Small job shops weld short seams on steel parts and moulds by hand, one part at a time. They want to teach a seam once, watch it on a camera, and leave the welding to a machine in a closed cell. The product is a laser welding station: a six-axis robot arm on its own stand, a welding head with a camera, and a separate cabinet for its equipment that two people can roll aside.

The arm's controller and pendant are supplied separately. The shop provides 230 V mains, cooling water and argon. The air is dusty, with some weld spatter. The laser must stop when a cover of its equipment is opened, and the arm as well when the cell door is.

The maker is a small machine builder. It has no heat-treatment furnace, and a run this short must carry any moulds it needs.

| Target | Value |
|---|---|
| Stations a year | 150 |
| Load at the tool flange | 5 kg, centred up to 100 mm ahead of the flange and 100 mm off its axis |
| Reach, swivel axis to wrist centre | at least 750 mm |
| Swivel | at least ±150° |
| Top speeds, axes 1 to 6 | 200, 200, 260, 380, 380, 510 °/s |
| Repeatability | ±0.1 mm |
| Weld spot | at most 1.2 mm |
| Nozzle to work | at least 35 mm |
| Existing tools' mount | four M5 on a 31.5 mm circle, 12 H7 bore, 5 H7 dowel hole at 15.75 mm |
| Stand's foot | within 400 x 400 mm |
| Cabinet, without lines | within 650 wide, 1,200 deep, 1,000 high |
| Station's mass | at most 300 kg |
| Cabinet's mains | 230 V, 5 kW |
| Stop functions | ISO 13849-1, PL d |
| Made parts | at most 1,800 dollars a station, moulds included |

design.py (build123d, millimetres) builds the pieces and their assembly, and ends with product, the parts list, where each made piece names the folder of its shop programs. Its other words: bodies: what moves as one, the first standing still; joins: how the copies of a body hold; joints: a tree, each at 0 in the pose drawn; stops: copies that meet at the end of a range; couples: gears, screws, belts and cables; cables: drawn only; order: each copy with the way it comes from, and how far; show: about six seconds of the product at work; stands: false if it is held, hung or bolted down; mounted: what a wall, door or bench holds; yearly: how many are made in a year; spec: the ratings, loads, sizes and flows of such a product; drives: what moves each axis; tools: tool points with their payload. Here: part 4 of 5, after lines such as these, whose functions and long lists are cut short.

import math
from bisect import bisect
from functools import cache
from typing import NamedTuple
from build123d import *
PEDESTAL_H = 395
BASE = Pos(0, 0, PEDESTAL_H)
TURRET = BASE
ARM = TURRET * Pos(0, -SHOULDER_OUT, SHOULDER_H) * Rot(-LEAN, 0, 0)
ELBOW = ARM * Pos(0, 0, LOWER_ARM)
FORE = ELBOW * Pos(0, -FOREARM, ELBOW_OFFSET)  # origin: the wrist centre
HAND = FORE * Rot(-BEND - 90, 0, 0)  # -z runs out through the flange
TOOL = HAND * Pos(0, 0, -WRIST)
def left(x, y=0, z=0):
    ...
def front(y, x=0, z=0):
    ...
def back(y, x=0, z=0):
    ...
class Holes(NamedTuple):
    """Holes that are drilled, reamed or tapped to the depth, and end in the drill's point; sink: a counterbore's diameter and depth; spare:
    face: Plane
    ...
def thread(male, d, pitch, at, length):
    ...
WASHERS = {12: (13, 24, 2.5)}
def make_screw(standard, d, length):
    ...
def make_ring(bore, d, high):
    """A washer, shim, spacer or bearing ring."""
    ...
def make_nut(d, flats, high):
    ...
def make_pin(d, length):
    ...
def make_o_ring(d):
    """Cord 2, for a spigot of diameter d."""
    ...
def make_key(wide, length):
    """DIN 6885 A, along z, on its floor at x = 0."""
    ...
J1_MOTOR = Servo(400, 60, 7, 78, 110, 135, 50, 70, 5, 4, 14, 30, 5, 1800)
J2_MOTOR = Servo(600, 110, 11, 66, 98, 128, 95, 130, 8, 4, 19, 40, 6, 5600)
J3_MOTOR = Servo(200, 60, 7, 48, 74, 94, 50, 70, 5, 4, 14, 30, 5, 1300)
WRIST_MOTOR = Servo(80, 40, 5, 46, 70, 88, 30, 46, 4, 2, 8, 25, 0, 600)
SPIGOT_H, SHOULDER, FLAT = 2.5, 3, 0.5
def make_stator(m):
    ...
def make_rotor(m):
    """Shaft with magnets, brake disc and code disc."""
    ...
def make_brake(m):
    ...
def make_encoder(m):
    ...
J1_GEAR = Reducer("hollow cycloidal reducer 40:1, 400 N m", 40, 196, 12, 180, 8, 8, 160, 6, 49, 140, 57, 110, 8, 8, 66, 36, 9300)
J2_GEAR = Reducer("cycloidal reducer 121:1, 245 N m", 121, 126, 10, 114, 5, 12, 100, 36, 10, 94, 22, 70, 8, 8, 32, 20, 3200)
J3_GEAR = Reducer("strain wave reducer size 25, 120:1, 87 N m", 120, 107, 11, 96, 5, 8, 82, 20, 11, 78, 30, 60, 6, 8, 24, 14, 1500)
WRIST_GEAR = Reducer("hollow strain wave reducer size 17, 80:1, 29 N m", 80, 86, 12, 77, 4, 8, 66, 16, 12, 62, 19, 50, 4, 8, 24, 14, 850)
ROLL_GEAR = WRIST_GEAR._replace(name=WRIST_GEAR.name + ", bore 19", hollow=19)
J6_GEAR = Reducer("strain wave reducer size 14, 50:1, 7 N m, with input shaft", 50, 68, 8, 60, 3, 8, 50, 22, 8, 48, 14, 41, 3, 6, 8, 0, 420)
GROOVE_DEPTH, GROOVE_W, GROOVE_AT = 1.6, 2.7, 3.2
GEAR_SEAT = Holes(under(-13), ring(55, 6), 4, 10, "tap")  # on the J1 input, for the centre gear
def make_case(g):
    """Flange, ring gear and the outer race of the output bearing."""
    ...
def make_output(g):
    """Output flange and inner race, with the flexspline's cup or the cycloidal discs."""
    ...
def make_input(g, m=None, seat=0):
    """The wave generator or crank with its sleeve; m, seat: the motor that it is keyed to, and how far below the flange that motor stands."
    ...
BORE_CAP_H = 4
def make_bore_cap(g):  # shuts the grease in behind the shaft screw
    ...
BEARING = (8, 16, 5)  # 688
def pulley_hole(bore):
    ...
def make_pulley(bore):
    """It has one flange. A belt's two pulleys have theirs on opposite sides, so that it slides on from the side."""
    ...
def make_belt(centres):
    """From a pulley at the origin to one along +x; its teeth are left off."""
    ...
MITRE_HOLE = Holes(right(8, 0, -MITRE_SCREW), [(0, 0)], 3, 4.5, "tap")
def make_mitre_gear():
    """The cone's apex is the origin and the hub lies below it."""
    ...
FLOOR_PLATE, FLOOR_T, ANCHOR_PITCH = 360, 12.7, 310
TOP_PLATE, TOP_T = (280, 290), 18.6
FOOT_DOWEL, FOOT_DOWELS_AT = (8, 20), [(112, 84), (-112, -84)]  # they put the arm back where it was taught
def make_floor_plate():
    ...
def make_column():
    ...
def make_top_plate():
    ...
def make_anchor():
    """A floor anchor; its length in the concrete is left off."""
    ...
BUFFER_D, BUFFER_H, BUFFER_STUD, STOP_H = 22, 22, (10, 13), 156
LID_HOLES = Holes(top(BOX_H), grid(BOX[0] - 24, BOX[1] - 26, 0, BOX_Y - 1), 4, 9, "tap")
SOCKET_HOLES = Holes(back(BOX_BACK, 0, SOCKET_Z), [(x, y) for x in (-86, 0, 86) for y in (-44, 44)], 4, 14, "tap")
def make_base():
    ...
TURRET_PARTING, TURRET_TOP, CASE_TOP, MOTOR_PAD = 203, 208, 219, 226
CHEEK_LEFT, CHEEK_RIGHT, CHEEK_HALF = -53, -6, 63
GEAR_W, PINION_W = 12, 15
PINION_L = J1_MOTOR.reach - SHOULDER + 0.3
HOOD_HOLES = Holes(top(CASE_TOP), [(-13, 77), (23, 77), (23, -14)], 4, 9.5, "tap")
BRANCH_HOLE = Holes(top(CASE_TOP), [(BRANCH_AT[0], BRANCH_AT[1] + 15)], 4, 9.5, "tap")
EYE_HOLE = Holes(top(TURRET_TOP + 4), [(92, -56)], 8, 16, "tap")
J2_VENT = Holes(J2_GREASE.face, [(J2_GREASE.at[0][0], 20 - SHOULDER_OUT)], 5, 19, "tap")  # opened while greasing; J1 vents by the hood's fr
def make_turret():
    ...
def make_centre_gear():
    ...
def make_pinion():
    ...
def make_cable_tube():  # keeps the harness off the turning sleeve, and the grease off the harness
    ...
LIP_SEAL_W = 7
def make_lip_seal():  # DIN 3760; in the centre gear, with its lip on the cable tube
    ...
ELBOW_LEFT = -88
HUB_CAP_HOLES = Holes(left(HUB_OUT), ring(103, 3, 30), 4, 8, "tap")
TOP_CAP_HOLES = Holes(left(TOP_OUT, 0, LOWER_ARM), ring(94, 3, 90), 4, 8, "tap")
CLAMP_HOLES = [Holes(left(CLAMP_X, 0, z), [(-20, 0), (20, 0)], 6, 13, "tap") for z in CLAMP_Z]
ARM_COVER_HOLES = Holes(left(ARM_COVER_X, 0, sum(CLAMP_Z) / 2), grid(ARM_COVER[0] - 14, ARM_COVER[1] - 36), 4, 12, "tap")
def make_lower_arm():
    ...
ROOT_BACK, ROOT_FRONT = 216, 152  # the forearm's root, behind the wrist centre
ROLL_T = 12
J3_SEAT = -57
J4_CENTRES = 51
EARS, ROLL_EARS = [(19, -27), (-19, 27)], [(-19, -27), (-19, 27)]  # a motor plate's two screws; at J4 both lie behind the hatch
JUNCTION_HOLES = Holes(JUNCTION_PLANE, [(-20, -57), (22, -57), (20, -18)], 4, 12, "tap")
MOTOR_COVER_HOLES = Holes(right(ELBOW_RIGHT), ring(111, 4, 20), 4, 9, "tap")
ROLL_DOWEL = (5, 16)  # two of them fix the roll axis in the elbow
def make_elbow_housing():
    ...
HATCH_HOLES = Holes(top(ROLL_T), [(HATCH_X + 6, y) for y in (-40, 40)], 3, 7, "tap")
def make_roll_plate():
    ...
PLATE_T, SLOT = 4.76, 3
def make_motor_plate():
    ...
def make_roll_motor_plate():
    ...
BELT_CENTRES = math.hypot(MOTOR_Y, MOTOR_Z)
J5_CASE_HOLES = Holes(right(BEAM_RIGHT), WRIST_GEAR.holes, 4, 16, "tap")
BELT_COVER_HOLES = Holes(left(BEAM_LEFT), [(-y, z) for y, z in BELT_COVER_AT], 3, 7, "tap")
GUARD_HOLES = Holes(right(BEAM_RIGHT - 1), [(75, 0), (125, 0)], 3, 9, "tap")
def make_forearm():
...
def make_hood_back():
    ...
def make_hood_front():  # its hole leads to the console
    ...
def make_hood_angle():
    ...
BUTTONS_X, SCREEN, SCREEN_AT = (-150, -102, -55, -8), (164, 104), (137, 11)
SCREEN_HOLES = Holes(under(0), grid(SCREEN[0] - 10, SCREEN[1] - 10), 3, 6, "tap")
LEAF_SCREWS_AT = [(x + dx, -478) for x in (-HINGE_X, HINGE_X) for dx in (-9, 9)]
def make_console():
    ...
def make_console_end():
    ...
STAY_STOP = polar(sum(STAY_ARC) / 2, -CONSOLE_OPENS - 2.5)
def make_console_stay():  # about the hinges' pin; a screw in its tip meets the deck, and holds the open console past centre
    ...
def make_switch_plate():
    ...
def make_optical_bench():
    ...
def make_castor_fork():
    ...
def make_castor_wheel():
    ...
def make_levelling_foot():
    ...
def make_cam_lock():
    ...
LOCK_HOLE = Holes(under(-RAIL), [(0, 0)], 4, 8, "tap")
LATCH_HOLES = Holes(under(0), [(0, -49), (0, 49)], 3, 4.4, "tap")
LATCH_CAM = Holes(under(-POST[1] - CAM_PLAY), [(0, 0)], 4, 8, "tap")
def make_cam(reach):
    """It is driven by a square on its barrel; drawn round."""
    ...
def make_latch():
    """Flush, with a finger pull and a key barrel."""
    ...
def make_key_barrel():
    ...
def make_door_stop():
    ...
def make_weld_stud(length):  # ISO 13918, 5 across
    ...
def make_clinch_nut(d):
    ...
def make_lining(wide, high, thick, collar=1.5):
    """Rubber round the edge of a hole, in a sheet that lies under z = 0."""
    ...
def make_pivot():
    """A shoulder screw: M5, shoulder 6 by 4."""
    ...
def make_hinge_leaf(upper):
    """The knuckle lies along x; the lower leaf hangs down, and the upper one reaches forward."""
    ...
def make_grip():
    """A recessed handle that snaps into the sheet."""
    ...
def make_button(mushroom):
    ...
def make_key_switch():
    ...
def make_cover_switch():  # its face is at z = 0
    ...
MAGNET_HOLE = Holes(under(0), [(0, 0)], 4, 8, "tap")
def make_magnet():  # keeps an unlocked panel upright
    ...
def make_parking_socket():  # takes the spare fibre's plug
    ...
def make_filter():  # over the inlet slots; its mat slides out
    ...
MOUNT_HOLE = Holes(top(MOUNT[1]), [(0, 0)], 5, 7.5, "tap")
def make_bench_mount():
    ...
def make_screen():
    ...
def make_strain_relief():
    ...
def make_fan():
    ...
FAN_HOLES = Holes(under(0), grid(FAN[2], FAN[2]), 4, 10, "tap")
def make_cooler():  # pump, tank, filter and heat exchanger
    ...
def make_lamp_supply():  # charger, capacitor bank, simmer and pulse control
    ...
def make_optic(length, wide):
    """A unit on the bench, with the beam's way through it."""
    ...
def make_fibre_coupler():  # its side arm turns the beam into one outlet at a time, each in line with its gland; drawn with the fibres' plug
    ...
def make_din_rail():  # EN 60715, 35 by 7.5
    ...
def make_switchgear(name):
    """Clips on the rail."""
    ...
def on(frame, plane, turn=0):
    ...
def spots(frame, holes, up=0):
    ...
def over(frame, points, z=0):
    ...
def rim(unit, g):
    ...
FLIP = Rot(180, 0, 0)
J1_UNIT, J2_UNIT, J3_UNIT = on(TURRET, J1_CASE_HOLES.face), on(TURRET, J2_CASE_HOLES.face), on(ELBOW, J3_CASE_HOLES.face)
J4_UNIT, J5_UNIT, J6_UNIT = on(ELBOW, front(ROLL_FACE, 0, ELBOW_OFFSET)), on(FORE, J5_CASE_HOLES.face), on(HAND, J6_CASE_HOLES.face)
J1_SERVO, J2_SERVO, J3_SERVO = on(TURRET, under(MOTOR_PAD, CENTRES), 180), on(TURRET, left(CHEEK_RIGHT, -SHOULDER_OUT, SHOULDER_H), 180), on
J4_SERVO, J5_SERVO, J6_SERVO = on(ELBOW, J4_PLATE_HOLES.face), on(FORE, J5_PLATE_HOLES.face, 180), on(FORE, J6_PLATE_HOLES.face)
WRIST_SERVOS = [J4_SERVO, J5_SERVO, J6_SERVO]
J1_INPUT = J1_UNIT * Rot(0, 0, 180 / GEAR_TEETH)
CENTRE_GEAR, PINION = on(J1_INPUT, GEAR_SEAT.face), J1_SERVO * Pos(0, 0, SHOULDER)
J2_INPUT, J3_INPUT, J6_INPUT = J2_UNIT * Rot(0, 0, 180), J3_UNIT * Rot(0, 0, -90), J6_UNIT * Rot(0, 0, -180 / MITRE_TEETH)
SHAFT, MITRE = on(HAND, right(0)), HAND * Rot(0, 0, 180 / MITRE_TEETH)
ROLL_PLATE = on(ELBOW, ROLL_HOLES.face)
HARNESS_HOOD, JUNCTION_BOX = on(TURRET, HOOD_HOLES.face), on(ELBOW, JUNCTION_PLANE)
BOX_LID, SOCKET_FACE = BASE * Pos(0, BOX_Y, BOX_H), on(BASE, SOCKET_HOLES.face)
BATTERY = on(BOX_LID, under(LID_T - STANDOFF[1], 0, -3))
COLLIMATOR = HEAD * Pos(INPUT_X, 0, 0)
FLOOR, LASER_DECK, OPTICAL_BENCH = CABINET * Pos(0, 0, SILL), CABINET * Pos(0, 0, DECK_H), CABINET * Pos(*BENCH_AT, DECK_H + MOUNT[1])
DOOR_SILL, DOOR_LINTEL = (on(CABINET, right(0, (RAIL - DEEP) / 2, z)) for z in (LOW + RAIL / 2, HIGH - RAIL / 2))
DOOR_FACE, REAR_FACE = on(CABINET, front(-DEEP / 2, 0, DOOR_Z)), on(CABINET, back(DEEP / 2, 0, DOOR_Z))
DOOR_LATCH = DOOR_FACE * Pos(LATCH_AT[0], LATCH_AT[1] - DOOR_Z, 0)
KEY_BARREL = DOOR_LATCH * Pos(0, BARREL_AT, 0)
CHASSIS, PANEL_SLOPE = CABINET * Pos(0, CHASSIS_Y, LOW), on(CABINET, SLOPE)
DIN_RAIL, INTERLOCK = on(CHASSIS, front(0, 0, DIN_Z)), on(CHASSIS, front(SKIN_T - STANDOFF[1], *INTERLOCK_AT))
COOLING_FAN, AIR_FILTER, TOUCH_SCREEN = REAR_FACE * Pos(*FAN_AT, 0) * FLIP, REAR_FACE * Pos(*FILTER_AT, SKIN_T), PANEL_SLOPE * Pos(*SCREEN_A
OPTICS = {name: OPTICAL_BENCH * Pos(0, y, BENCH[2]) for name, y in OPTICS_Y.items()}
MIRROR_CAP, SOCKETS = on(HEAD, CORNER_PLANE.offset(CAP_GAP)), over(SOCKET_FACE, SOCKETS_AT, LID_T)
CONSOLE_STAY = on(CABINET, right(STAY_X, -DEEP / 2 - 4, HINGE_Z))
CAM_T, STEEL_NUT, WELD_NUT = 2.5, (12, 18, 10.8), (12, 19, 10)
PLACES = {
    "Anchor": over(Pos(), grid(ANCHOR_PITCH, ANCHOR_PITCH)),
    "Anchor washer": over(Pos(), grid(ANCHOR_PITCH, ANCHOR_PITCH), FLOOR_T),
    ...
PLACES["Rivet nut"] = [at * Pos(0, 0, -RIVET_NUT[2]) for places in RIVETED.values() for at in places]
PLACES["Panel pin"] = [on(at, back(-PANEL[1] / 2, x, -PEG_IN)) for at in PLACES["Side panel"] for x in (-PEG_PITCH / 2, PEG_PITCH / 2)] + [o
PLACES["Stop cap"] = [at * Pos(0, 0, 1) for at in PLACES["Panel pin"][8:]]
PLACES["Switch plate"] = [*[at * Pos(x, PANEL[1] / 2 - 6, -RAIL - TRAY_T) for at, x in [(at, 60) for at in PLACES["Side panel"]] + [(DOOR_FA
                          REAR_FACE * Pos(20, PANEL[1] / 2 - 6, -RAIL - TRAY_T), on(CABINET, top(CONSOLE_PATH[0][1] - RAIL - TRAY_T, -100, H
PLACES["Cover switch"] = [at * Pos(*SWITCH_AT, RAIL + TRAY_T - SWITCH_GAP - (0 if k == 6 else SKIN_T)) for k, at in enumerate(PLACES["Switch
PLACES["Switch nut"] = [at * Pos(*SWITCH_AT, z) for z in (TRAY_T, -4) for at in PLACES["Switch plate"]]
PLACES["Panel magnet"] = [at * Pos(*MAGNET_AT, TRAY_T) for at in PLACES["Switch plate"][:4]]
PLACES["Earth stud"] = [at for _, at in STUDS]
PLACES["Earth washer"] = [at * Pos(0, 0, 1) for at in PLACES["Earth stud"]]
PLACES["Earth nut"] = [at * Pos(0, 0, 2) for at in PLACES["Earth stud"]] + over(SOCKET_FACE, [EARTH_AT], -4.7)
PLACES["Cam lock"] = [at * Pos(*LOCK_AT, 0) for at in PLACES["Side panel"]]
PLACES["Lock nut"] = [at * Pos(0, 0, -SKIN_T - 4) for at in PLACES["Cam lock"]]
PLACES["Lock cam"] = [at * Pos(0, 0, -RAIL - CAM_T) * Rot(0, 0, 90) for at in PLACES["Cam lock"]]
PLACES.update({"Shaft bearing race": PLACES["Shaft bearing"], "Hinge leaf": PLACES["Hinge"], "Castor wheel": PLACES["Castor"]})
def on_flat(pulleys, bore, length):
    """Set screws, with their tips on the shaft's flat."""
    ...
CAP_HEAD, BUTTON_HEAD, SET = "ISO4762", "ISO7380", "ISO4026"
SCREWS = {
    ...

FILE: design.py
    "Twist case screw": (CAP_HEAD, 3, 16, rim(J6_UNIT, J6_GEAR)),
    "Flange screw": (CAP_HEAD, 3, 12, spots(TOOL, FLANGE_HOLES, -FLANGE_HOLES.sink[1])),
    "Wrist motor screw": (CAP_HEAD, 4, 10, [at * Pos(x, y, -WRIST_MOTOR.flange) * FLIP for at in WRIST_SERVOS for x, y in WRIST_MOTOR.holes]),
    "Tension screw": (CAP_HEAD, 4, 12, [p for at, ears in zip(WRIST_SERVOS, (ROLL_EARS, EARS, EARS)) for p in over(at, ears, PLATE_T)]),
    "Hatch screw": (BUTTON_HEAD, 3, 6, spots(ROLL_PLATE, HATCH_HOLES, SKIN_T)),
    "Vent plug": (SET, 5, 6, spots(TURRET, J2_VENT)),
    "Pulley screw": (SET, 3, 6, on_flat(PLACES["Small-bore pulley"], WRIST_MOTOR.shaft, 6)),
    "Sleeve screw": (SET, 3, 4, on_flat(PLACES["Sleeve pulley"], WRIST_GEAR.sleeve, 4)),
    "Mitre screw": (SET, 3, 4, [p for at in PLACES["Mitre gear"] for p in spots(at, MITRE_HOLE, -FLAT)]),
    "Box lid screw": (BUTTON_HEAD, 4, 10, spots(BASE, LID_HOLES, LID_T)),
    "Socket plate screw": (BUTTON_HEAD, 4, 10, spots(BASE, SOCKET_HOLES, LID_T)),
    "Earth screw": (CAP_HEAD, 5, 12, over(SOCKET_FACE, [EARTH_AT], LID_T)),
    "Battery screw": (BUTTON_HEAD, 3, 6, over(BATTERY, BATTERY_AT, BOARD_T)),
    "Harness hood screw": (BUTTON_HEAD, 4, 10, spots(TURRET, HOOD_HOLES, COVER_FOOT)),
    "Branch screw": (BUTTON_HEAD, 4, 10, spots(TURRET, BRANCH_HOLE, COVER_FOOT)),
    "Cap screw": (BUTTON_HEAD, 4, 10, spots(ARM, HUB_CAP_HOLES, COVER_FOOT) + spots(ARM, TOP_CAP_HOLES, COVER_FOOT)),
    "Arm cover screw": (BUTTON_HEAD, 4, 8, spots(ARM, ARM_COVER_HOLES, SKIN_T)),
    "Clamp screw": (CAP_HEAD, 6, 55, [at for h in CLAMP_HOLES for at in spots(ARM, h, 2 * CLAMP_H)]),
    "Motor cover screw": (BUTTON_HEAD, 4, 10, spots(ELBOW, MOTOR_COVER_HOLES, COVER_FOOT)),
    "Junction box screw": (BUTTON_HEAD, 4, 10, spots(ELBOW, JUNCTION_HOLES, COVER_FOOT)),
    "Junction lid screw": ("TAPPING", 2.9, 9.5, spots(JUNCTION_BOX, JUNCTION_LID_HOLES, LID_T)),
    "Belt cover screw": (BUTTON_HEAD, 3, 6, spots(FORE, BELT_COVER_HOLES, SKIN_T)),
    "Guard screw": (BUTTON_HEAD, 3, 12, spots(FORE, GUARD_HOLES, GUARD_T)),
    "Gear cover screw": (BUTTON_HEAD, 3, 8, spots(HAND, GEAR_COVER_HOLES, COVER_FOOT) + spots(HAND, DECK_SCREW_HOLES, COVER_FOOT)),
    "Grease cover screw": (BUTTON_HEAD, 3, 6, spots(HAND, GREASE_COVER_HOLES, SKIN_T)),
    "Bracket screw": (CAP_HEAD, 5, 16, spots(TOOL, TOOL_HOLES, BRACKET_T)),
    "Web screw": (CAP_HEAD, 6, 16, spots(TOOL, WEB_HOLES, LOCATOR_T)),
    "Block screw": (CAP_HEAD, 4, 16, spots(HEAD, BLOCK_HOLES, LOCATOR_T)),
    "Mirror cap screw": (BUTTON_HEAD, 3, 12, spots(HEAD, CAP_HOLES, CAP_GAP + CAP_T)),
    "Tilt screw": (SET, 3, 6, over(MIRROR_CAP, [(x, -y) for x, y in TILT_HOLES.at], 6 - CAP_GAP)),
    "Barrel screw": (SET, 4, 8, [at for hole, r in BARREL_LOCKS for at in spots(HEAD, hole, r + 8 - BLOCK_HALF)]),
    "Holder screw": (SET, 3, 6, spots(HEAD, HOLDER_SCREW, HOLDER_FLAT + 6 - BLOCK_HALF)),
    "Cam screw": (BUTTON_HEAD, 4, 8, [p for at in PLACES["Cam lock"] for p in spots(at, LOCK_HOLE, CAM_T)] + spots(KEY_BARREL, LATCH_CAM, CAM_T)),
    "Latch screw": (BUTTON_HEAD, 3, 5, spots(DOOR_LATCH, LATCH_HOLES, SKIN_T)),
    "Rear panel screw": (BUTTON_HEAD, 5, 12, over(REAR_FACE, REAR_SCREWS_AT, SKIN_T)),
    "Fan screw": (BUTTON_HEAD, 4, 10, spots(COOLING_FAN, FAN_HOLES, SKIN_T)),
    "Filter screw": (BUTTON_HEAD, 4, 6, spots(AIR_FILTER, FILTER_HOLES, SKIN_T)),
    "Unit screw": (BUTTON_HEAD, 5, 12, over(FLOOR, UNIT_SCREWS_AT, TRAY_T + 3)),
    "Rail screw": (BUTTON_HEAD, 4, 6, over(DIN_RAIL, [(x, 0) for x in DIN_SCREWS_X], 1)),
    "Interlock screw": (BUTTON_HEAD, 3, 6, over(INTERLOCK, INTERLOCK_HOLES, BOARD_T)),
    "Bench screw": (CAP_HEAD, 5, 20, spots(OPTICAL_BENCH, BENCH_HOLES, -BENCH_HOLES.sink[1])),
    "Optics screw": (CAP_HEAD, 5, 16, spots(OPTICAL_BENCH, OPTICS_HOLES, 8)),
    "Laser hood screw": (BUTTON_HEAD, 5, 12, [p for at in PLACES["Hood angle"] for p in spots(at, ANGLE_HOLES, SKIN_T)]),
    "Hinge screw": (BUTTON_HEAD, 4, 12, spots(DOOR_LINTEL, HINGE_HOLES, 2)),
    "Leaf screw": (BUTTON_HEAD, 3, 6, [at * FLIP for at in over(LASER_DECK, LEAF_SCREWS_AT, -2)]),

    "Console screw": (BUTTON_HEAD, 4, 8, [at * FLIP for at in over(CABINET, CONSOLE_SCREWS_AT, HIGH)]),
    "Screen screw": (BUTTON_HEAD, 3, 6, spots(TOUCH_SCREEN, SCREEN_HOLES, SKIN_T)),
    "Stay screw": (CAP_HEAD, 5, 10, [CONSOLE_STAY * Pos(*STAY_STOP, 0) * FLIP]),
    "Magnet screw": (BUTTON_HEAD, 4, 8, [p for at in PLACES["Panel magnet"] for p in spots(at, MAGNET_HOLE, TRAY_T)]),
}


def screws(name):
    *size, places = SCREWS[name]
    return [at * make_screw(*size) for at in places]


def each(name, piece):
    return [at * piece for at in PLACES[name]]


if __name__ == "__main__":
    assembly = Compound(children=[
        Pos(0, 0, 0) * make_floor_plate(),  # Floor plate-1
        Pos(0, 0, FLOOR_T) * make_column(),  # Column-1
        Pos(0, 0, PEDESTAL_H - TOP_T) * make_top_plate(),  # Top plate-1
        *each("Anchor", make_anchor()),  # Anchor
        *each("Anchor washer", make_ring(*WASHERS[12])),  # Anchor washer
        *each("Anchor nut", make_nut(*STEEL_NUT)),  # Anchor nut
        *each("Foot dowel", make_pin(*FOOT_DOWEL)),  # Foot dowel
        BASE * make_base(),  # Base-1
        *each("Foot washer", make_ring(*WASHERS[12])),  # Foot washer
        BOX_LID * make_box_lid(),  # Box lid-1
        *each("Battery standoff", make_ring(3, *STANDOFF)),  # Battery standoff
        BATTERY * make_battery_board(),  # Battery board-1
        SOCKET_FACE * make_socket_plate(),  # Socket plate-1
        SOCKETS[0] * make_socket(SOCKETS_D[0]),  # Socket-1
        SOCKETS[1] * make_socket(SOCKETS_D[1]),  # Signal socket-1
        SOCKETS[2] * make_socket(SOCKETS_D[2]),  # Link socket-1
        SOCKET_FACE * Pos(*SOCKETS_AT[0], -6) * make_nut(SOCKETS_D[0], 41, 6),  # Socket nut-1
        SOCKET_FACE * Pos(*SOCKETS_AT[1], -6) * make_nut(SOCKETS_D[1], 36, 6),  # Signal nut-1
        *each("Buffer", make_buffer()),  # Buffer
        TURRET * make_turret(),  # Turret-1
        J1_UNIT * make_case(J1_GEAR),  # Swivel reducer case-1
        J1_UNIT * make_output(J1_GEAR),  # Swivel reducer output-1
        J1_INPUT * make_input(J1_GEAR),  # Swivel reducer input-1
        J1_UNIT * Pos(0, 0, -GROOVE_AT) * make_o_ring(J1_GEAR.body),  # Swivel seal-1
        CENTRE_GEAR * make_centre_gear(),  # Centre gear-1
        CENTRE_GEAR * Pos(0, 0, GEAR_W - LIP_SEAL_W) * make_lip_seal(),  # Lip seal-1
        PINION * make_pinion(),  # Pinion-1
        PINION * Pos(0, 0, PINION_L) * make_ring(5.3, 20, 2),  # Pinion washer-1
        *each("Motor key", make_key(J1_MOTOR.key, J1_MOTOR.key_length)),  # Motor key
        J1_SERVO * make_stator(J1_MOTOR),  # Swivel stator-1
        J1_SERVO * make_rotor(J1_MOTOR),  # Swivel rotor-1
        J1_SERVO * make_brake(J1_MOTOR),  # Swivel brake-1
        J1_SERVO * make_encoder(J1_MOTOR),  # Swivel encoder-1
        TURRET * Pos(0, 0, CASE_TOP - 0.1) * make_cable_tube(),  # Cable tube-1
        HARNESS_HOOD * make_harness_hood(),  # Harness hood-1
        HARNESS_HOOD * make_harness_branch(),  # Harness branch-1
        *each("Grommet", make_grommet()),  # Grommet
        *each("Conduit gland", make_gland(GLAND_D, 19, 34, 26)),  # Conduit gland
        *each("Conduit nut", make_nut(GLAND_D, 29, 4)),  # Conduit nut
        *each("Grease nipple", make_nipple()),  # Grease nipple
        spots(TURRET, EYE_HOLE)[0] * make_eyebolt(),  # Eyebolt-1
        J2_UNIT * make_case(J2_GEAR),  # Shoulder reducer case-1
        on(ARM, left(CHEEK_LEFT)) * make_output(J2_GEAR),  # Shoulder reducer output-1
        J2_INPUT * make_input(J2_GEAR, J2_MOTOR, CHEEK_RIGHT - CHEEK_LEFT),  # Shoulder reducer input-1
        J2_UNIT * Pos(0, 0, -GROOVE_AT) * make_o_ring(J2_GEAR.body),  # Shoulder seal-1
        J2_UNIT * Pos(0, 0, J2_GEAR.out_top - BORE_CAP_H) * make_bore_cap(J2_GEAR),  # Shoulder bore cap-1
        J2_SERVO * J2_MOTOR.key_place * make_key(J2_MOTOR.key, J2_MOTOR.key_length),  # Shoulder key-1
        J2_SERVO * make_stator(J2_MOTOR),  # Shoulder stator-1
        J2_SERVO * make_rotor(J2_MOTOR),  # Shoulder rotor-1
        J2_SERVO * make_brake(J2_MOTOR),  # Shoulder brake-1
        J2_SERVO * make_encoder(J2_MOTOR),  # Shoulder encoder-1
        ARM * make_lower_arm(),  # Lower arm-1
        on(ARM, HUB_CAP_HOLES.face) * make_shoulder_cap(),  # Shoulder cap-1
        on(ARM, TOP_CAP_HOLES.face) * make_elbow_cap(),  # Elbow cap-1
        on(ARM, ARM_COVER_HOLES.face) * make_arm_cover(),  # Arm cover-1
        *each("Clamp half", make_clamp_half()),  # Clamp half
        ELBOW * make_elbow_housing(),  # Elbow housing-1
        J3_UNIT * make_case(J3_GEAR),  # Elbow reducer case-1
        J3_UNIT * make_output(J3_GEAR),  # Elbow reducer output-1
        J3_INPUT * make_input(J3_GEAR, J3_MOTOR, J3_SEAT - ELBOW_LEFT),  # Elbow reducer input-1
        J3_UNIT * Pos(0, 0, -GROOVE_AT) * make_o_ring(J3_GEAR.body),  # Elbow seal-1
        J3_UNIT * Pos(0, 0, J3_GEAR.out_top - BORE_CAP_H) * make_bore_cap(J3_GEAR),  # Elbow bore cap-1
        J3_SERVO * make_stator(J3_MOTOR),  # Elbow stator-1
        J3_SERVO * make_rotor(J3_MOTOR),  # Elbow rotor-1
        J3_SERVO * make_brake(J3_MOTOR),  # Elbow brake-1
        J3_SERVO * make_encoder(J3_MOTOR),  # Elbow encoder-1
        on(ELBOW, MOTOR_COVER_HOLES.face) * make_motor_cover(),  # Motor cover-1
        JUNCTION_BOX * make_junction_box(),  # Junction box-1
        JUNCTION_BOX * Pos(0, 0, JUNCTION_H) * make_junction_lid(),  # Junction lid-1
        ROLL_PLATE * make_roll_plate(),  # Roll plate-1
        *each("Roll dowel", make_pin(*ROLL_DOWEL)),  # Roll dowel
        ROLL_PLATE * Pos(0, 0, ROLL_T) * make_roll_hatch(),  # Roll hatch-1
        J4_UNIT * make_case(ROLL_GEAR),  # Roll reducer case-1
        J4_UNIT * make_output(ROLL_GEAR),  # Roll reducer output-1
        J4_UNIT * make_input(ROLL_GEAR),  # Roll reducer input-1
        J4_SERVO * make_stator(WRIST_MOTOR),  # Roll stator-1
        J4_SERVO * make_rotor(WRIST_MOTOR),  # Roll rotor-1
        J4_SERVO * make_brake(WRIST_MOTOR),  # Roll brake-1
        J4_SERVO * make_encoder(WRIST_MOTOR),  # Roll encoder-1
        J4_SERVO * make_roll_motor_plate(),  # Roll motor plate-1
        *each("Motor plate", make_motor_plate()),  # Motor plate
        *each("Small-bore pulley", make_pulley(WRIST_MOTOR.shaft)),  # Small-bore pulley
        *each("Sleeve pulley", make_pulley(WRIST_GEAR.sleeve)),  # Sleeve pulley
        PLACES["Sleeve pulley"][0] * Rot(0, 0, 180) * make_belt(J4_CENTRES),  # Roll belt-1
        *each("Forearm belt", make_belt(BELT_CENTRES)),  # Forearm belt
        FORE * make_forearm(),  # Forearm-1
        on(FORE, back(ROOT_BACK - 10)) * make_roll_liner(),  # Roll liner-1
        on(FORE, BELT_COVER_HOLES.face) * make_belt_cover(),  # Belt cover-1
        FORE * make_cable_guard(),  # Cable guard-1
        J5_UNIT * make_case(WRIST_GEAR),  # Bend reducer case-1
        on(HAND, J5_CASE_HOLES.face) * make_output(WRIST_GEAR),  # Bend reducer output-1
        J5_UNIT * make_input(WRIST_GEAR),  # Bend reducer input-1
        J5_SERVO * make_stator(WRIST_MOTOR),  # Bend stator-1
        J5_SERVO * make_rotor(WRIST_MOTOR),  # Bend rotor-1
        J5_SERVO * make_brake(WRIST_MOTOR),  # Bend brake-1
        J5_SERVO * make_encoder(WRIST_MOTOR),  # Bend encoder-1
        J6_SERVO * make_stator(WRIST_MOTOR),  # Twist stator-1
        J6_SERVO * make_rotor(WRIST_MOTOR),  # Twist rotor-1
        J6_SERVO * make_brake(WRIST_MOTOR),  # Twist brake-1
        J6_SERVO * make_encoder(WRIST_MOTOR),  # Twist encoder-1
        HAND * make_wrist_body(),  # Wrist body-1
        SHAFT * make_twist_shaft(),  # Twist shaft-1
        *each("Shaft bearing", make_ring(BEARING[0], 10.6, BEARING[2])),  # Shaft bearing
        *each("Shaft bearing race", make_ring(10.7, *BEARING[1:])),  # Shaft bearing race
        *each("Shaft shim", make_ring(8.1, 10.5, 1)),  # Shaft shim
        *each("Mitre gear", make_mitre_gear()),  # Mitre gear
        on(HAND, GEAR_COVER_HOLES.face) * make_gear_cover(),  # Gear cover-1
        on(HAND, GREASE_COVER_HOLES.face) * make_grease_cover(),  # Grease cover-1
        J6_UNIT * make_case(J6_GEAR),  # Twist reducer case-1
        J6_UNIT * make_output(J6_GEAR),  # Twist reducer output-1
        J6_INPUT * make_input(J6_GEAR),  # Twist reducer input-1
        TOOL * make_tool_flange(),  # Tool flange-1
        TOOL * make_head_bracket(),  # Head bracket-1
        TOOL * Pos(*TOOL_DOWEL.at[0], -BRACKET_DOWEL_OUT) * make_pin(5, 16),  # Bracket dowel-1
        LOCATOR * make_locating_plate(),  # Locating plate-1
        *each("Head dowel", make_pin(*HEAD_DOWEL)),  # Head dowel
        HEAD * make_mirror_block(),  # Mirror block-1
        MIRROR_CAP * make_mirror_cap(),  # Mirror cap-1
        MIRROR_CAP * Pos(0, 0, -CAP_GAP / 2) * make_o_ring(CAP_BORE + 2 * GROOVE_DEPTH),  # Mirror seal-1
        on(HEAD, CORNER_PLANE.offset(-MIRROR_DEPTH)) * make_lens(*MIRROR),  # Fold mirror-1
        HEAD * make_splitter_holder(),  # Splitter holder-1
        HEAD * make_beam_splitter(),  # Beam splitter-1
        HEAD * make_camera_tube(),  # Camera tube-1
        HEAD * Pos(0, 0, CAMERA_Z) * make_camera(),  # Camera-1
        COLLIMATOR * make_collimator_barrel(),  # Collimator barrel-1
        HEAD * Pos(0, 0, -LENS[1]) * make_lens(*LENS),  # Camera lens-1
        COLLIMATOR * Pos(0, 0, -LENS[1]) * make_lens(*LENS),  # Collimator lens-1
        spots(COLLIMATOR, KNOB_HOLE, KEYWAY_R + KNOB_L + KNOB_HOLE.face.origin.Y)[0] * make_knob(),  # Knob-1
        COLLIMATOR * Pos(0, 0, SOCKET_TOP) * make_fibre_socket(),  # Fibre socket-1
        COLLIMATOR * Pos(0, 0, SOCKET_TOP) * make_fibre_nut(),  # Fibre nut-1
        HEAD * make_focus_barrel(),  # Focus barrel-1
        HEAD * Pos(0, 0, FOCUS_LENS_Z - 4) * make_lens(22.9, 4),  # Focus lens-1
        HEAD * Pos(0, 0, FOCUS_LENS_Z - 7) * make_ring(20, 24, 3),  # Lens ring-1
        HEAD * Pos(0, 0, BARREL_END - 0.8) * make_o_ring(25 + 2 * GROOVE_DEPTH),  # Window seal-1
        HEAD * Pos(0, 0, WINDOW_Z) * make_lens(*WINDOW),  # Window-1
        HEAD * make_gas_ring(),  # Gas ring-1
        HEAD * make_nozzle(),  # Nozzle-1
        *each("Gas fitting", make_fitting()),  # Gas fitting
        HEAD * make_gooseneck(),  # Gooseneck-1
        HEAD * Pos(*NECK[-1]) * make_lamp(),  # Lamp-1
        HEAD * make_gas_hose(),  # Gas hose-1
        FLOOR * make_cabinet_floor(),  # Cabinet floor-1
        CABINET * Pos(0, 0, HIGH) * make_cabinet_deck(),  # Cabinet deck-1
        *each("Front post", make_front_post()),  # Front post
        *each("Rear post", make_rear_post()),  # Rear post
        *each("Side rail", make_side_rail()),  # Side rail
        *each("Rear rail", make_rear_rail()),  # Rear rail
        DOOR_SILL * make_door_sill(),  # Door sill-1
        DOOR_LINTEL * make_door_lintel(),  # Door lintel-1
        *each("Door stop", make_door_stop()),  # Door stop
        CHASSIS * make_chassis(),  # Chassis-1
        *each("Hood angle", make_hood_angle()),  # Hood angle
        *each("Rivet nut", make_ring(*RIVET_NUT)),  # Rivet nut
        *each("Hinge nut", make_ring(*HINGE_NUT)),  # Hinge nut
        *each("Leaf nut", make_clinch_nut(3)),  # Leaf nut
        *each("Clinch nut", make_clinch_nut(4)),  # Clinch nut
        *each("Panel pin", make_weld_stud(8)),  # Panel pin
        *each("Stop cap", make_ring(*STOP_CAP)),  # Stop cap
        *each("Earth stud", make_weld_stud(10)),  # Earth stud
        *each("Earth washer", make_ring(5.3, 10, 1)),  # Earth washer
        *each("Earth nut", make_nut(5, 8, 4.7)),  # Earth nut
        *each("Deck grommet", make_lining(DECK_WAY, DECK_WAY, TRAY_T)),  # Deck grommet
        *each("Collared grommet", make_lining(DECK_WAY, DECK_WAY, TRAY_T, COLLAR_H)),  # Collared grommet
        on(LASER_DECK, front(HOOD_FRONT, *HOOD_WAY[1:])) * make_lining(HOOD_WAY[0], HOOD_WAY[0], SKIN_T),  # Hood grommet-1
        on(CHASSIS, front(0, 0, CHASSIS_WAY_Z)) * make_lining(*CHASSIS_WAY, SKIN_T),  # Edge trim-1
        *each("Castor", make_castor_fork()),  # Castor
        *each("Castor wheel", make_castor_wheel()),  # Castor wheel
        *each("Levelling foot", make_levelling_foot()),  # Levelling foot
        *each("Floor nut", make_nut(*STEEL_NUT)),  # Floor nut
        *each("Weld nut", make_nut(*WELD_NUT)),  # Weld nut
        CABINET * Pos(*COOLER_AT, LOW) * make_cooler(),  # Cooler-1
        CABINET * Pos(*SUPPLY_AT, LOW) * make_lamp_supply(),  # Lamp supply-1
        DIN_RAIL * make_din_rail(),  # Mounting rail-1
        *each("Breaker", make_switchgear("Breaker")),  # Breaker
        *each("Contactor", make_switchgear("Contactor")),  # Contactor
        *each("Control supply", make_switchgear("Control supply")),  # Control supply
        *each("Terminals", make_switchgear("Terminals")),  # Terminals
        *each("Safety controller", make_switchgear("Safety controller")),  # Safety controller
        *each("Gas valve", make_switchgear("Gas valve")),  # Gas valve
        *each("Interlock standoff", make_ring(3, *STANDOFF)),  # Interlock standoff
        INTERLOCK * make_interlock_board(),  # Interlock board-1
        *each("Bench mount", make_bench_mount()),  # Bench mount
        OPTICAL_BENCH * make_optical_bench(),  # Optical bench-1
        *each("Laser mirror", make_optic(OPTICS_L["Rear mirror"], 50)),  # Laser mirror
        OPTICS["Pump chamber"] * make_optic(OPTICS_L["Pump chamber"], 50),  # Pump chamber-1
        OPTICS["Shutter"] * make_optic(OPTICS_L["Shutter"], 50),  # Shutter-1
        OPTICS["Fibre coupler"] * make_fibre_coupler(),  # Fibre coupler-1
        *each("Beam tube", make_ring(*BEAM_TUBE)),  # Beam tube
        LASER_DECK * make_gland_bridge(),  # Gland bridge-1
        LASER_DECK * make_laser_hood(),  # Laser hood-1
        on(LASER_DECK, front(DEEP / 2)) * make_hood_back(),  # Hood back-1
        on(LASER_DECK, front(HOOD_FRONT + SKIN_T)) * make_hood_front(),  # Hood front-1
        *each("Hood grip", make_grip()),  # Hood grip
        *each("Strain relief", make_strain_relief()),  # Strain relief
        *each("Cable gland", make_gland(16, 7, 20, 22)),  # Cable gland
        *each("Gland nut", make_nut(16, 20, 4)),  # Gland nut
        *each("Large gland", make_gland(GLAND_D, 13, 30, 28)),  # Large gland
        *each("Large gland nut", make_nut(GLAND_D, 32, 4)),  # Large gland nut
        CABINET * make_console(),  # Console-1
        *each("Console end", make_console_end()),  # Console end
        CONSOLE_STAY * make_console_stay(),  # Console stay-1
        CONSOLE_STAY * Pos(*STAY_STOP, TRAY_T) * make_nut(5, 8, 4.7),  # Stay nut-1
        *each("Hinge", make_hinge_leaf(False)),  # Hinge
        *each("Hinge leaf", make_hinge_leaf(True)),  # Hinge leaf
        PANEL_SLOPE * Pos(BUTTONS_X[0], 0, 0) * make_button(True),  # Stop button-1
        PANEL_SLOPE * Pos(BUTTONS_X[1], 0, 0) * make_button(False),  # Red button-1
        *each("Green button", make_button(False)),  # Green button
        *each("Button nut", make_nut(22, 26, 5)),  # Button nut
        TOUCH_SCREEN * make_screen(),  # Touch screen-1
        *each("Side panel", make_side_panel()),  # Side panel
        *each("Cam lock", make_cam_lock()),  # Cam lock
        *each("Lock nut", make_nut(19, 22, 4)),  # Lock nut
        *each("Lock cam", make_cam(36)),  # Lock cam
        REAR_FACE * make_rear_panel(),  # Rear panel-1
        COOLING_FAN * make_fan(),  # Fan-1
        AIR_FILTER * make_filter(),  # Air filter-1
        REAR_FACE * Pos(*KEY_AT, SKIN_T) * make_key_switch(),  # Key switch-1
        REAR_FACE * Pos(*PARKING_AT, SKIN_T) * make_parking_socket(),  # Parking socket-1
        *each("Switch plate", make_switch_plate()),  # Switch plate
        *each("Cover switch", make_cover_switch()),  # Cover switch
        *each("Switch nut", make_nut(12, 17, 4)),  # Switch nut
        *each("Panel magnet", make_magnet()),  # Panel magnet
        DOOR_FACE * make_door(),  # Door-1
        CABINET * Pos(PIVOT_X, (RAIL - DEEP) / 2, OPEN_LOW + GAP / 2 + SKIN_T) * make_door_stay(),  # Door stay-1
        *each("Door pivot", make_pivot()),  # Door pivot

        PLACES["Door pivot"][0] * make_ring(6.4, 12, GAP / 2),  # Door washer-1
        DOOR_LATCH * make_latch(),  # Latch-1
        KEY_BARREL * make_key_barrel(),  # Key barrel-1
        spots(KEY_BARREL, LATCH_CAM)[0] * make_cam(54),  # Latch cam-1
        *screws("Foot screw"),  # Foot screw
        *screws("Swivel output screw"),  # Swivel output screw
        *screws("Swivel case screw"),  # Swivel case screw
        *screws("Centre gear screw"),  # Centre gear screw
        *screws("Pinion screw"),  # Pinion screw
        *screws("Swivel motor screw"),  # Swivel motor screw
        *screws("Shoulder case screw"),  # Shoulder case screw
        *screws("Shoulder motor screw"),  # Shoulder motor screw
        *screws("Shoulder shaft screw"),  # Shoulder shaft screw
        *screws("Shoulder output screw"),  # Shoulder output screw
        *screws("Elbow case screw"),  # Elbow case screw
        *screws("Elbow motor screw"),  # Elbow motor screw
        *screws("Elbow shaft screw"),  # Elbow shaft screw
        *screws("Elbow output screw"),  # Elbow output screw
        *screws("Roll plate screw"),  # Roll plate screw
        *screws("Roll case screw"),  # Roll case screw
        *screws("Roll output screw"),  # Roll output screw
        *screws("Bend case screw"),  # Bend case screw
        *screws("Bend output screw"),  # Bend output screw
        *screws("Twist case screw"),  # Twist case screw
        *screws("Flange screw"),  # Flange screw
        *screws("Wrist motor screw"),  # Wrist motor screw
        *screws("Tension screw"),  # Tension screw
        *screws("Hatch screw"),  # Hatch screw
        *screws("Vent plug"),  # Vent plug
        *screws("Pulley screw"),  # Pulley screw
        *screws("Sleeve screw"),  # Sleeve screw
        *screws("Mitre screw"),  # Mitre screw
        *screws("Box lid screw"),  # Box lid screw
        *screws("Socket plate screw"),  # Socket plate screw
        *screws("Earth screw"),  # Earth screw
        *screws("Battery screw"),  # Battery screw
        *screws("Harness hood screw"),  # Harness hood screw
        *screws("Branch screw"),  # Branch screw
        *screws("Cap screw"),  # Cap screw
        *screws("Clamp screw"),  # Clamp screw
        *screws("Motor cover screw"),  # Motor cover screw
        *screws("Junction box screw"),  # Junction box screw
        *screws("Junction lid screw"),  # Junction lid screw
        *screws("Belt cover screw"),  # Belt cover screw
        *screws("Guard screw"),  # Guard screw
        *screws("Gear cover screw"),  # Gear cover screw
        *screws("Grease cover screw"),  # Grease cover screw
        *screws("Bracket screw"),  # Bracket screw
        *screws("Web screw"),  # Web screw
        *screws("Block screw"),  # Block screw
        *screws("Mirror cap screw"),  # Mirror cap screw
        *screws("Holder screw"),  # Holder screw
        *screws("Cam screw"),  # Cam screw
        *screws("Latch screw"),  # Latch screw
        *screws("Rear panel screw"),  # Rear panel screw
        *screws("Fan screw"),  # Fan screw
        *screws("Unit screw"),  # Unit screw
        *screws("Rail screw"),  # Rail screw
        *screws("Interlock screw"),  # Interlock screw
        *screws("Bench screw"),  # Bench screw
        *screws("Optics screw"),  # Optics screw
        *screws("Laser hood screw"),  # Laser hood screw
        *screws("Hinge screw"),  # Hinge screw
        *screws("Leaf screw"),  # Leaf screw
        *screws("Console screw"),  # Console screw
        *screws("Screen screw"),  # Screen screw
        *screws("Arm cover screw"),  # Arm cover screw
        *screws("Tilt screw"),  # Tilt screw
        *screws("Barrel screw"),  # Barrel screw
        *screws("Stay screw"),  # Stay screw
        *screws("Magnet screw"),  # Magnet screw
        *screws("Filter screw"),  # Filter screw
    ])


# ---------------------------------------------------------------- the product
def copies(*names):
    """All copies of each piece."""
    count = lambda name: len(SCREWS[name][3] if name in SCREWS else PLACES.get(name, [0]))
    return [c for name in names for c in ([name] if name[0] == "@" or name[-1].isdigit() else [f"{name}-{k + 1}" for k in range(count(name))])]


def place_of(copy):
    name, k = copy.rsplit("-", 1)
    return (SCREWS[name][3] if name in SCREWS else PLACES[name])[int(k) - 1]


def made(material, finish, *names, **more):
    return {name: {"folder": name.lower().replace(" ", "_"), "material": material, "finish": finish, **more} for name in names}


def bought(what, grams, material, finish, *threads, **more):
    return {"bought": what, "grams": round(grams, 1), "material": material, "finish": finish, **({"threads": list(threads)} if threads else {}), **more}


def male(d, pitch, length, at=Pos()):
    return thread(True, d, pitch, at, length)


def female(d, pitch, z, length):
    return thread(False, d, pitch, Pos(0, 0, z), length)


def motor(axis):
    return [f"{axis} {part}" for part in ("stator", "brake", "encoder", "rotor")]


def reducer(axis):
    return [f"{axis} reducer {part}" for part in ("case", "output", "input")]


def drive_pieces(axis, m, g):
    name = f"AC servo motor {m.watts} W 200 V, {m.side:g} square, with 24 V brake and absolute encoder"
    stator, brake, encoder, rotor = motor(axis)
    case, output, sleeve = reducer(axis)
    return {stator: bought(name, 0.45 * m.grams, STEEL, BLACK), brake: bought(name, 0.22 * m.grams, STEEL, BLACK), encoder: bought(name, 0.08 * m.grams, "PA6", "black plastic"),
            rotor: bought(name, 0.25 * m.grams, STEEL, "steel", *(m.end_hole.threads() if m.key else [])),
            case: bought(g.name, 0.32 * g.grams, STEEL, "blackened steel" if g is J3_GEAR else CREAM), output: bought(g.name, 0.56 * g.grams, STEEL, CREAM if g is J2_GEAR else "steel", *g.out_holes.threads()),
            sleeve: bought(g.name, 0.12 * g.grams, STEEL, "steel", *(GEAR_SEAT.threads() if g is J1_GEAR else []))}


CREAM, BLACK, WHITE, GREY = "#ddd8b8 paint", "#17161a paint", "#ece6e6 paint", "#55534e paint"
ANODISED = "black anodised"
STEEL, IRON, CASTING, ALLOY, PLATE, SHEET = "steel C45", "cast iron", "aluminium A356", "aluminium 6061-T6", "mild steel S235", "steel DC01"
DRIVES = {"Swivel": (J1_MOTOR, J1_GEAR), "Shoulder": (J2_MOTOR, J2_GEAR), "Elbow": (J3_MOTOR, J3_GEAR), "Roll": (WRIST_MOTOR, ROLL_GEAR), "Bend": (WRIST_MOTOR, WRIST_GEAR), "Twist": (WRIST_MOTOR, J6_GEAR)}
WORK_LAMP, CASTOR, DOOR_LOCK, HINGE = "gooseneck LED work lamp 24 V 3 W", "swivel castor 68 mm, M12 stem", "flush cabinet latch with key barrel", "butt hinge 34 mm"
FIBRE_PLUG = "keyed laser fibre plug with captive nut M20 x 1, interlock and bend relief"
foot_thread = lambda at: male(6, 1, 7, left(BLOCK_LEFT - LOCATOR_T, *at).location)
PIECES = {
    **made(PLATE, BLACK, "Floor plate", "Column", "Top plate"),
    **made(IRON, CREAM, "Base"),
    **made(CASTING, CREAM, "Turret", "Lower arm", "Elbow housing", "Forearm", "Wrist body"),
    **made(ALLOY, CREAM, "Roll plate"),
    **made(PLATE, CREAM, "Box lid", "Socket plate", "Junction lid"),
    **made(SHEET, CREAM, "Grease cover", "Roll hatch", "Arm cover"),
    **made(PLATE, "zinc steel", "Motor plate", "Roll motor plate"),
    **made("alloy steel 42CrMo4", "steel", "Centre gear", "Pinion"),
    **made(STEEL, "steel", "Twist shaft"),
    **made(STEEL, "chrome", "Cable tube"),
    **made("stainless steel 303", "stainless steel", "Tool flange"),
    **made("acetal (POM)", "white plastic", "Roll liner"),
    **made("PA12", CREAM, "Harness hood", "Shoulder cap", "Elbow cap", "Motor cover", "Junction box", "Gear cover"),
    **made(SHEET, "#3a3a38 paint", "Belt cover"),
    **made("PA12", BLACK, "Cable guard"),
    **made("FR4", "green plastic", "Battery board", "Interlock board"),
    **made(ALLOY, "aluminium", "Head bracket", "Locating plate", "Optical bench"),
    **made(ALLOY, ANODISED, "Mirror cap", "Splitter holder", "Camera tube", "Collimator barrel"),
    **made(ALLOY, ANODISED, "Mirror block", threads=[t for cut in BLOCK_CUTS if isinstance(cut, Holes) and cut.fine for t in cut.threads()]),
    **made(ALLOY, ANODISED, "Focus barrel", threads=[male(BARREL_THREAD, 1, THREAD_L, Pos(0, 0, THREAD_L - BLOCK_H)), male(32, 1, THREAD_L, Pos(0, 0, RING_TOP))]),
    **made(ALLOY, "aluminium", "Gas ring", threads=[female(32, 1, RING_TOP, THREAD_L), female(BARREL_THREAD, 1, RING_END + 5, 5)]),
    **made(ALLOY, ANODISED, "Nozzle", threads=[male(BARREL_THREAD, 1, 5, Pos(0, 0, RING_END + 5))]),
    **made(PLATE, WHITE, "Cabinet floor", "Cabinet deck", "Front post", "Rear post", "Side rail", "Rear rail", "Door sill", "Door lintel", "Door stop", "Door stay", "Hood angle", "Switch plate"),
    **made(PLATE, GREY, "Console stay"),
    **made(SHEET, WHITE, "Chassis", "Side panel", "Door", "Rear panel", "Laser hood", "Hood back", "Hood front", "Gland bridge"),
    **made(SHEET, GREY, "Console", "Console end"),
    **{name: piece for axis, (m, g) in DRIVES.items() for name, piece in drive_pieces(axis, m, g).items()},
    **{f"{axis} seal": {"bought": f"ORING {DRIVES[axis][1].body - 2 * GROOVE_DEPTH:g}x2"} for axis in ("Swivel", "Shoulder", "Elbow")},
    **{name: {"bought": f"{standard} {'M' * (standard != 'TAPPING')}{d}x{length}"} for name, (standard, d, length, _) in SCREWS.items()},
    **{name: {"bought": size} for name, size in {"Anchor washer": "ISO7089 M12", "Foot washer": "ISO7089 M12", "Anchor nut": "ISO4032 M12", "Floor nut": "ISO4032 M12", "Earth nut": "ISO4032 M5", "Bracket dowel": "ISO2338 5x16",
                                                 "Stay nut": "ISO4032 M5", "Mirror seal": f"ORING {CAP_BORE}x2", **{f"{name} dowel": "ISO2338 {}x{}".format(*size) for name, size in (("Foot", FOOT_DOWEL), ("Roll", ROLL_DOWEL), ("Head", HEAD_DOWEL))},
                                                 "Leaf nut": "CLINCH M3", "Clinch nut": "CLINCH M4", "Battery standoff": "STANDOFF M3x8", "Interlock standoff": "STANDOFF M3x8", "Shaft bearing": "BEARING 688", "Shaft bearing race": "BEARING 688", "Window seal": "ORING 25x2"}.items()},
    "Anchor": bought("floor anchor stud M12", 33, STEEL, "#b08d4a paint", male(12, 1.75, 38, Pos(0, 0, 38))),
    "Socket": bought("keyed round socket, 26 poles with earth first, 250 V 13 A, M36 x 1.5", 95, ALLOY, "aluminium", male(SOCKETS_D[0], 1.5, 14)),
    "Signal socket": bought("keyed round socket, 37 poles, 60 V 3 A, M32 x 1.5", 75, ALLOY, "aluminium", male(SOCKETS_D[1], 1.5, 14)),
    "Link socket": bought("keyed round socket, 12 poles, 60 V 2 A, M16 x 1.5", 22, ALLOY, "aluminium", male(SOCKETS_D[2], 1.5, 14)),
    "Socket nut": bought("lock nut M36 x 1.5", 16, "brass C360", "nickel", female(SOCKETS_D[0], 1.5, 6, 6)),
    "Signal nut": bought("lock nut M32 x 1.5", 14, "brass C360", "nickel", female(SOCKETS_D[1], 1.5, 6, 6)),
    **{f"{axis} bore cap": bought(f"rubber-coated sealing end cap {DRIVES[axis][1].hollow} x {BORE_CAP_H}", 2, "rubber NBR", "black rubber") for axis in ("Shoulder", "Elbow")},
    "Buffer": bought("urethane buffer 22 x 22 on a collared steel pin M10", 36, "TPU", "#e0b040 plastic", male(BUFFER_STUD[0], 1.5, BUFFER_STUD[1])),
    "Lip seal": bought("radial shaft seal DIN 3760 34 x 44 x 7", 7, "rubber NBR", "black rubber"),
    "Pinion washer": bought("large washer 5.3 x 20 x 2", 4.6, STEEL, "zinc steel"),
    "Motor key": bought("parallel key DIN 6885 A 5 x 5 x 20", 3.7, STEEL, "steel"),
    "Shoulder key": bought("parallel key DIN 6885 A 6 x 6 x 26", 7, STEEL, "steel"),
    "Conduit gland": bought("conduit gland M25 x 1.5 for conduit 28", 22, "PA6", "#e4dfcf plastic", male(GLAND_D, 1.5, 8)),
    "Conduit nut": bought("lock nut M25 x 1.5", 3, "PA6", "grey plastic", female(GLAND_D, 1.5, 4, 4)),
    "Grease nipple": bought("grease nipple DIN 71412 M6", 2.5, STEEL, "zinc steel", male(6, 1, 5)),
    "Eyebolt": bought("eyebolt DIN 580 M8", 55, STEEL, "zinc steel", male(8, 1.25, 13)),
    "Clamp half": bought("pipe clamp half DIN 3015 for 28", 22, "PP", "#e8dcc8 plastic"),
    "Small-bore pulley": bought("timing pulley 36 teeth, 3 mm pitch, one flange, D bore 8", 24, ALLOY, "aluminium", *pulley_hole(WRIST_MOTOR.shaft).threads()),
    "Sleeve pulley": bought("timing pulley 36 teeth, 3 mm pitch, one flange, D bore 24", 13, ALLOY, "aluminium", *pulley_hole(WRIST_GEAR.sleeve).threads()),
    "Roll belt": bought("timing belt 210-3M-6", 3, "rubber CR", "black rubber"),
    "Forearm belt": bought("timing belt 474-3M-6", 7, "rubber CR", "black rubber"),
    "Shaft shim": bought("spacer ring 8 x 10.5 x 1", 0.3, STEEL, "steel"),
    "Mitre gear": bought("mitre gear module 1, 20 teeth, D bore 8, hardened", 19, STEEL, "blackened steel", *MITRE_HOLE.threads()),
    "Fold mirror": bought("laser mirror 20 x 5, 1064 nm", 3.5, "glass", "chrome"),
    "Beam splitter": bought("elliptical dichroic mirror 21, 1064 nm", 2.3, "glass", "clear"),
    "Camera lens": bought(f"lens 18, focal length {CAMERA_F}", 2.8, "glass", "clear"),
    "Collimator lens": bought(f"lens 18, focal length {COLLIMATOR_F}, coated for 1064 nm", 2.8, "glass", "clear"),
    "Focus lens": bought(f"lens 23, focal length {FOCUS_F}, coated for 1064 nm", 3.6, "glass", "clear"),
    "Window": bought("protective window 30 x 2", 3.3, "glass", "clear"),
    "Lens ring": bought("lens retaining ring M24 x 1", 1.1, ALLOY, BLACK, male(24, 1, 3, Pos(0, 0, 3))),
    "Camera": bought("CCD camera 24 V 2 W, C-mount, with blocking filter for 1064 nm", 140, ALLOY, "#b9ae98 paint", female(*C_MOUNT[:2], C_MOUNT[2] + 2, C_MOUNT[2] + 2)),
    "Knob": bought("thumb screw M4 x 10", 3, "PA6", "#d8ccb0 plastic", male(4, 0.7, KNOB_L)),
    "Fibre socket": bought(FIBRE_PLUG, 120, ALLOY, "black plastic"),
    "Fibre nut": bought(FIBRE_PLUG, 10, ALLOY, ANODISED, male(UNION, 1, UNION_L)),
    "Gas fitting": bought("push-in elbow M5 for tube 4", 6, "brass C360", "#d8ccb0 plastic", male(5, 0.8, 4)),
    "Gooseneck": bought(WORK_LAMP, 70, STEEL, "chrome", foot_thread(LAMP_AT)),
    "Lamp": bought(WORK_LAMP, 45, "PC", "white plastic"),
    "Gas hose": bought("ball and socket nozzle hose 1/4, 180 long, M6 foot with push-in port for tube 4", 24, "acetal (POM)", "#2a2a9a plastic", foot_thread(HOSE_AT)),
    "Rivet nut": bought("flush blind rivet nut M5", 1.4, STEEL, "zinc steel", female(5, 0.8, RIVET_NUT[2], RIVET_NUT[2])),
    "Weld nut": bought("weld nut DIN 929 M12", 14, PLATE, WHITE, female(12, 1.75, WELD_NUT[2], WELD_NUT[2])),
    "Hinge nut": bought("flush blind rivet nut M4", 1.1, STEEL, "zinc steel", female(4, 0.7, HINGE_NUT[2], HINGE_NUT[2])),
    "Panel pin": bought("weld pin ISO 13918 UT 5 x 8", 1.3, PLATE, WHITE),
    "Stop cap": bought("rubber sleeve 5 x 8 x 7", 0.3, "rubber EPDM", "black rubber"),
    "Earth stud": bought("earth weld stud ISO 13918 PT M5 x 10", 1.5, PLATE, "copper", male(5, 0.8, 9, Pos(0, 0, 10))),
    "Earth washer": bought("toothed ring lug M5, as lock washer", 0.6, "phosphor bronze", "zinc steel"),
    "Deck grommet": bought("grommet for hole 44, sheet 3", 3, "rubber EPDM", "black rubber"),
    "Collared grommet": bought("grommet with a collar 18 high, for hole 44, sheet 3", 12, "rubber EPDM", "black rubber"),
    "Hood grommet": bought("grommet for hole 70, sheet 1.5", 4, "rubber EPDM", "black rubber"),
    "Edge trim": bought("edge trim for sheet 1.5, 480 long", 8, "rubber EPDM", "black rubber"),
    "Large gland": bought("cable gland M25 x 1.5", 18, "PA6", "black plastic", male(GLAND_D, 1.5, 8)),
    "Large gland nut": bought("lock nut M25 x 1.5, 32 across", 3, "PA6", "black plastic", female(GLAND_D, 1.5, 4, 4)),
    "Harness branch": bought("moulded branch of the cable harness, with screw lug", 20, "PA6 V0", "grey plastic"),
    "Grommet": bought("oval grommet 20 x 17", 1.5, "rubber EPDM", "black rubber"),
    "Castor": bought(CASTOR, 260, STEEL, "zinc steel", male(12, 1.75, 22, Pos(0, 0, 22))),
    "Castor wheel": bought(CASTOR, 110, "PA6", "#c8b860 plastic"),
    "Levelling foot": bought("levelling foot 76, M12 x 95", 190, STEEL, "black plastic", male(12, 1.75, SILL, Pos(0, 0, SILL + 30))),
    "Cooler": bought("water-to-water cooler for 4 kW, with pump 230 V 400 W, flow switch and thermostat", 34000, SHEET, "grey paint"),
    "Lamp supply": bought("flashlamp power supply 230 V 4 kW, with simmer, bleeder, 24 V enable and trigger inputs and RS-485 set-points", 42000, SHEET, "zinc steel"),
    "Mounting rail": bought("mounting rail EN 60715 35 x 7.5 x 370", 127, SHEET, "zinc steel"),
    "Breaker": bought("circuit breaker with 30 mA residual-current trip, 2 poles 230 V 32 A, with rail clip", 350, "PA6 V0", "#d8d4cc plastic"),
    "Contactor": bought("safety contactor 230 V 32 A with mirror contact, coil 24 V 3 W, with rail clip", 380, "PA6 V0", "grey plastic"),
    "Safety controller": bought("safety controller 24 V 5 W, category 4, PL e, test-pulsed two-channel inputs, monitored reset and feedback, force-guided outputs, with rail clip", 350, "PA6 V0", "#e8c820 plastic"),
    "Cover switch": bought("inductive safety switch M12 x 1, 24 V 0.5 W, two outputs, PL d", 30, "stainless steel 304", "stainless steel", male(12, 1, 42)),
    "Switch nut": bought("lock nut M12 x 1", 4, "stainless steel 304", "stainless steel", female(12, 1, 4, 4)),
    "Panel magnet": bought("pot magnet 12 x 23, M4, 20 N", 18, STEEL, "zinc steel", *MAGNET_HOLE.threads()),
    "Key switch": bought("key switch 22 mm, key free only when off, 24 V 3 A", 60, "PA6", "black plastic", male(22, 1, 14)),
    "Parking socket": bought("fibre parking socket with beam trap, M25 x 1.5", 150, ALLOY, ANODISED, male(GLAND_D, 1.5, 8)),
    "Air filter": bought("air filter holder 350 x 240 with a slide-in mat G3", 220, "PP", "grey plastic", *FILTER_HOLES.threads()),
    "Bench mount": bought("rubber-metal mount 20 x 15, M5 stud and M5 thread", 14, "rubber NR", "black rubber", male(5, 0.8, 9), *MOUNT_HOLE.threads()),
    "Beam tube": bought("metal-lined dust sleeve for a laser beam, 34 x 48", 25, "silicone", "black rubber"),
    "Control supply": bought("power supply 230 V to 24 V 2.5 A, fused, with rail clip", 250, "PC V0", "grey plastic"),
    "Terminals": bought("terminal block 8 ways with earth and 10 A fuses, 230 V, with rail clip", 110, "PA6 V0", "grey plastic"),
    "Gas valve": bought("solenoid valve 24 V 4 W, with rail clip", 130, "brass C360", "black plastic"),
    "Laser mirror": bought("resonator mirror in its mount", 320, ALLOY, BLACK),
    "Pump chamber": bought("Nd:YAG pump chamber with rod and flashlamp, water cooled", 2400, "stainless steel 304", "stainless steel"),
    "Shutter": bought("laser safety shutter 24 V 5 W, with position contacts and thermal switch", 420, ALLOY, BLACK),
    "Fibre coupler": bought("time-sharing fibre coupler 24 V 3 W, two outlets, each with its own shutter and break monitor", 1800, ALLOY, BLACK),
    "Hood grip": bought("snap-in recessed grip 70 x 34", 14, "ABS", "grey plastic"),
    "Strain relief": bought("cable gland M16 x 1.5 with spiral bend relief", 10, "PA6", "black plastic", male(16, 1.5, 8)),
    "Cable gland": bought("cable gland M16 x 1.5", 7, "PA6", "black plastic", male(16, 1.5, 8)),
    "Gland nut": bought("lock nut M16 x 1.5", 1, "PA6", "black plastic", female(16, 1.5, 4, 4)),
    "Hinge": bought(HINGE, 14, "zinc", BLACK),
    "Hinge leaf": bought(HINGE, 12, "zinc", BLACK),
    "Stop button": bought("emergency stop button 22 mm, two break contacts, 24 V 3 A", 55, "PA6", "#d8402c plastic", male(22, 1, 14)),
    "Red button": bought("push button 22 mm, red, 24 V 3 A", 35, "PA6", "#b82820 plastic", male(22, 1, 14)),
    "Green button": bought("lit push button 22 mm, green, two make contacts, 24 V 3 A", 35, "PA6", "#2c8c64 plastic", male(22, 1, 14)),
    "Button nut": bought("lock nut M22 x 1", 2, "PA6", "black plastic", female(22, 1, 5, 5)),
    "Touch screen": bought("touch screen controller 7 inch, 24 V 8 W", 520, "PC-ABS", "#2c2e2e plastic", *SCREEN_HOLES.threads()),
    "Cam lock": bought("quarter-turn cam lock 19", 38, "zinc", "chrome", male(19, 1, 18), *LOCK_HOLE.threads()),
    "Lock nut": bought("lock nut M19 x 1", 4, STEEL, "zinc steel", female(19, 1, 4, 4)),
    "Lock cam": bought("lock cam 36", 14, STEEL, "zinc steel"),
    "Fan": bought("fan 120 x 25, 24 V 4 W", 160, "PBT-GF30", "black plastic", *FAN_HOLES.threads()),
    "Door pivot": bought("precision shoulder screw 6 x 4, M5", 4, STEEL, "blackened steel", male(5, 0.8, 9.5)),
    "Door washer": bought("nylon washer 6.4 x 12 x 1.5", 0.2, "PA6", "white plastic"),
    "Latch": bought(DOOR_LOCK, 160, "zinc", BLACK, *LATCH_HOLES.threads()),
    "Key barrel": bought(DOOR_LOCK, 35, "zinc", "chrome", *LATCH_CAM.threads()),
    "Latch cam": bought("lock cam 54", 20, STEEL, "zinc steel"),
}

BODIES = {
    "frame": copies("Floor plate"),
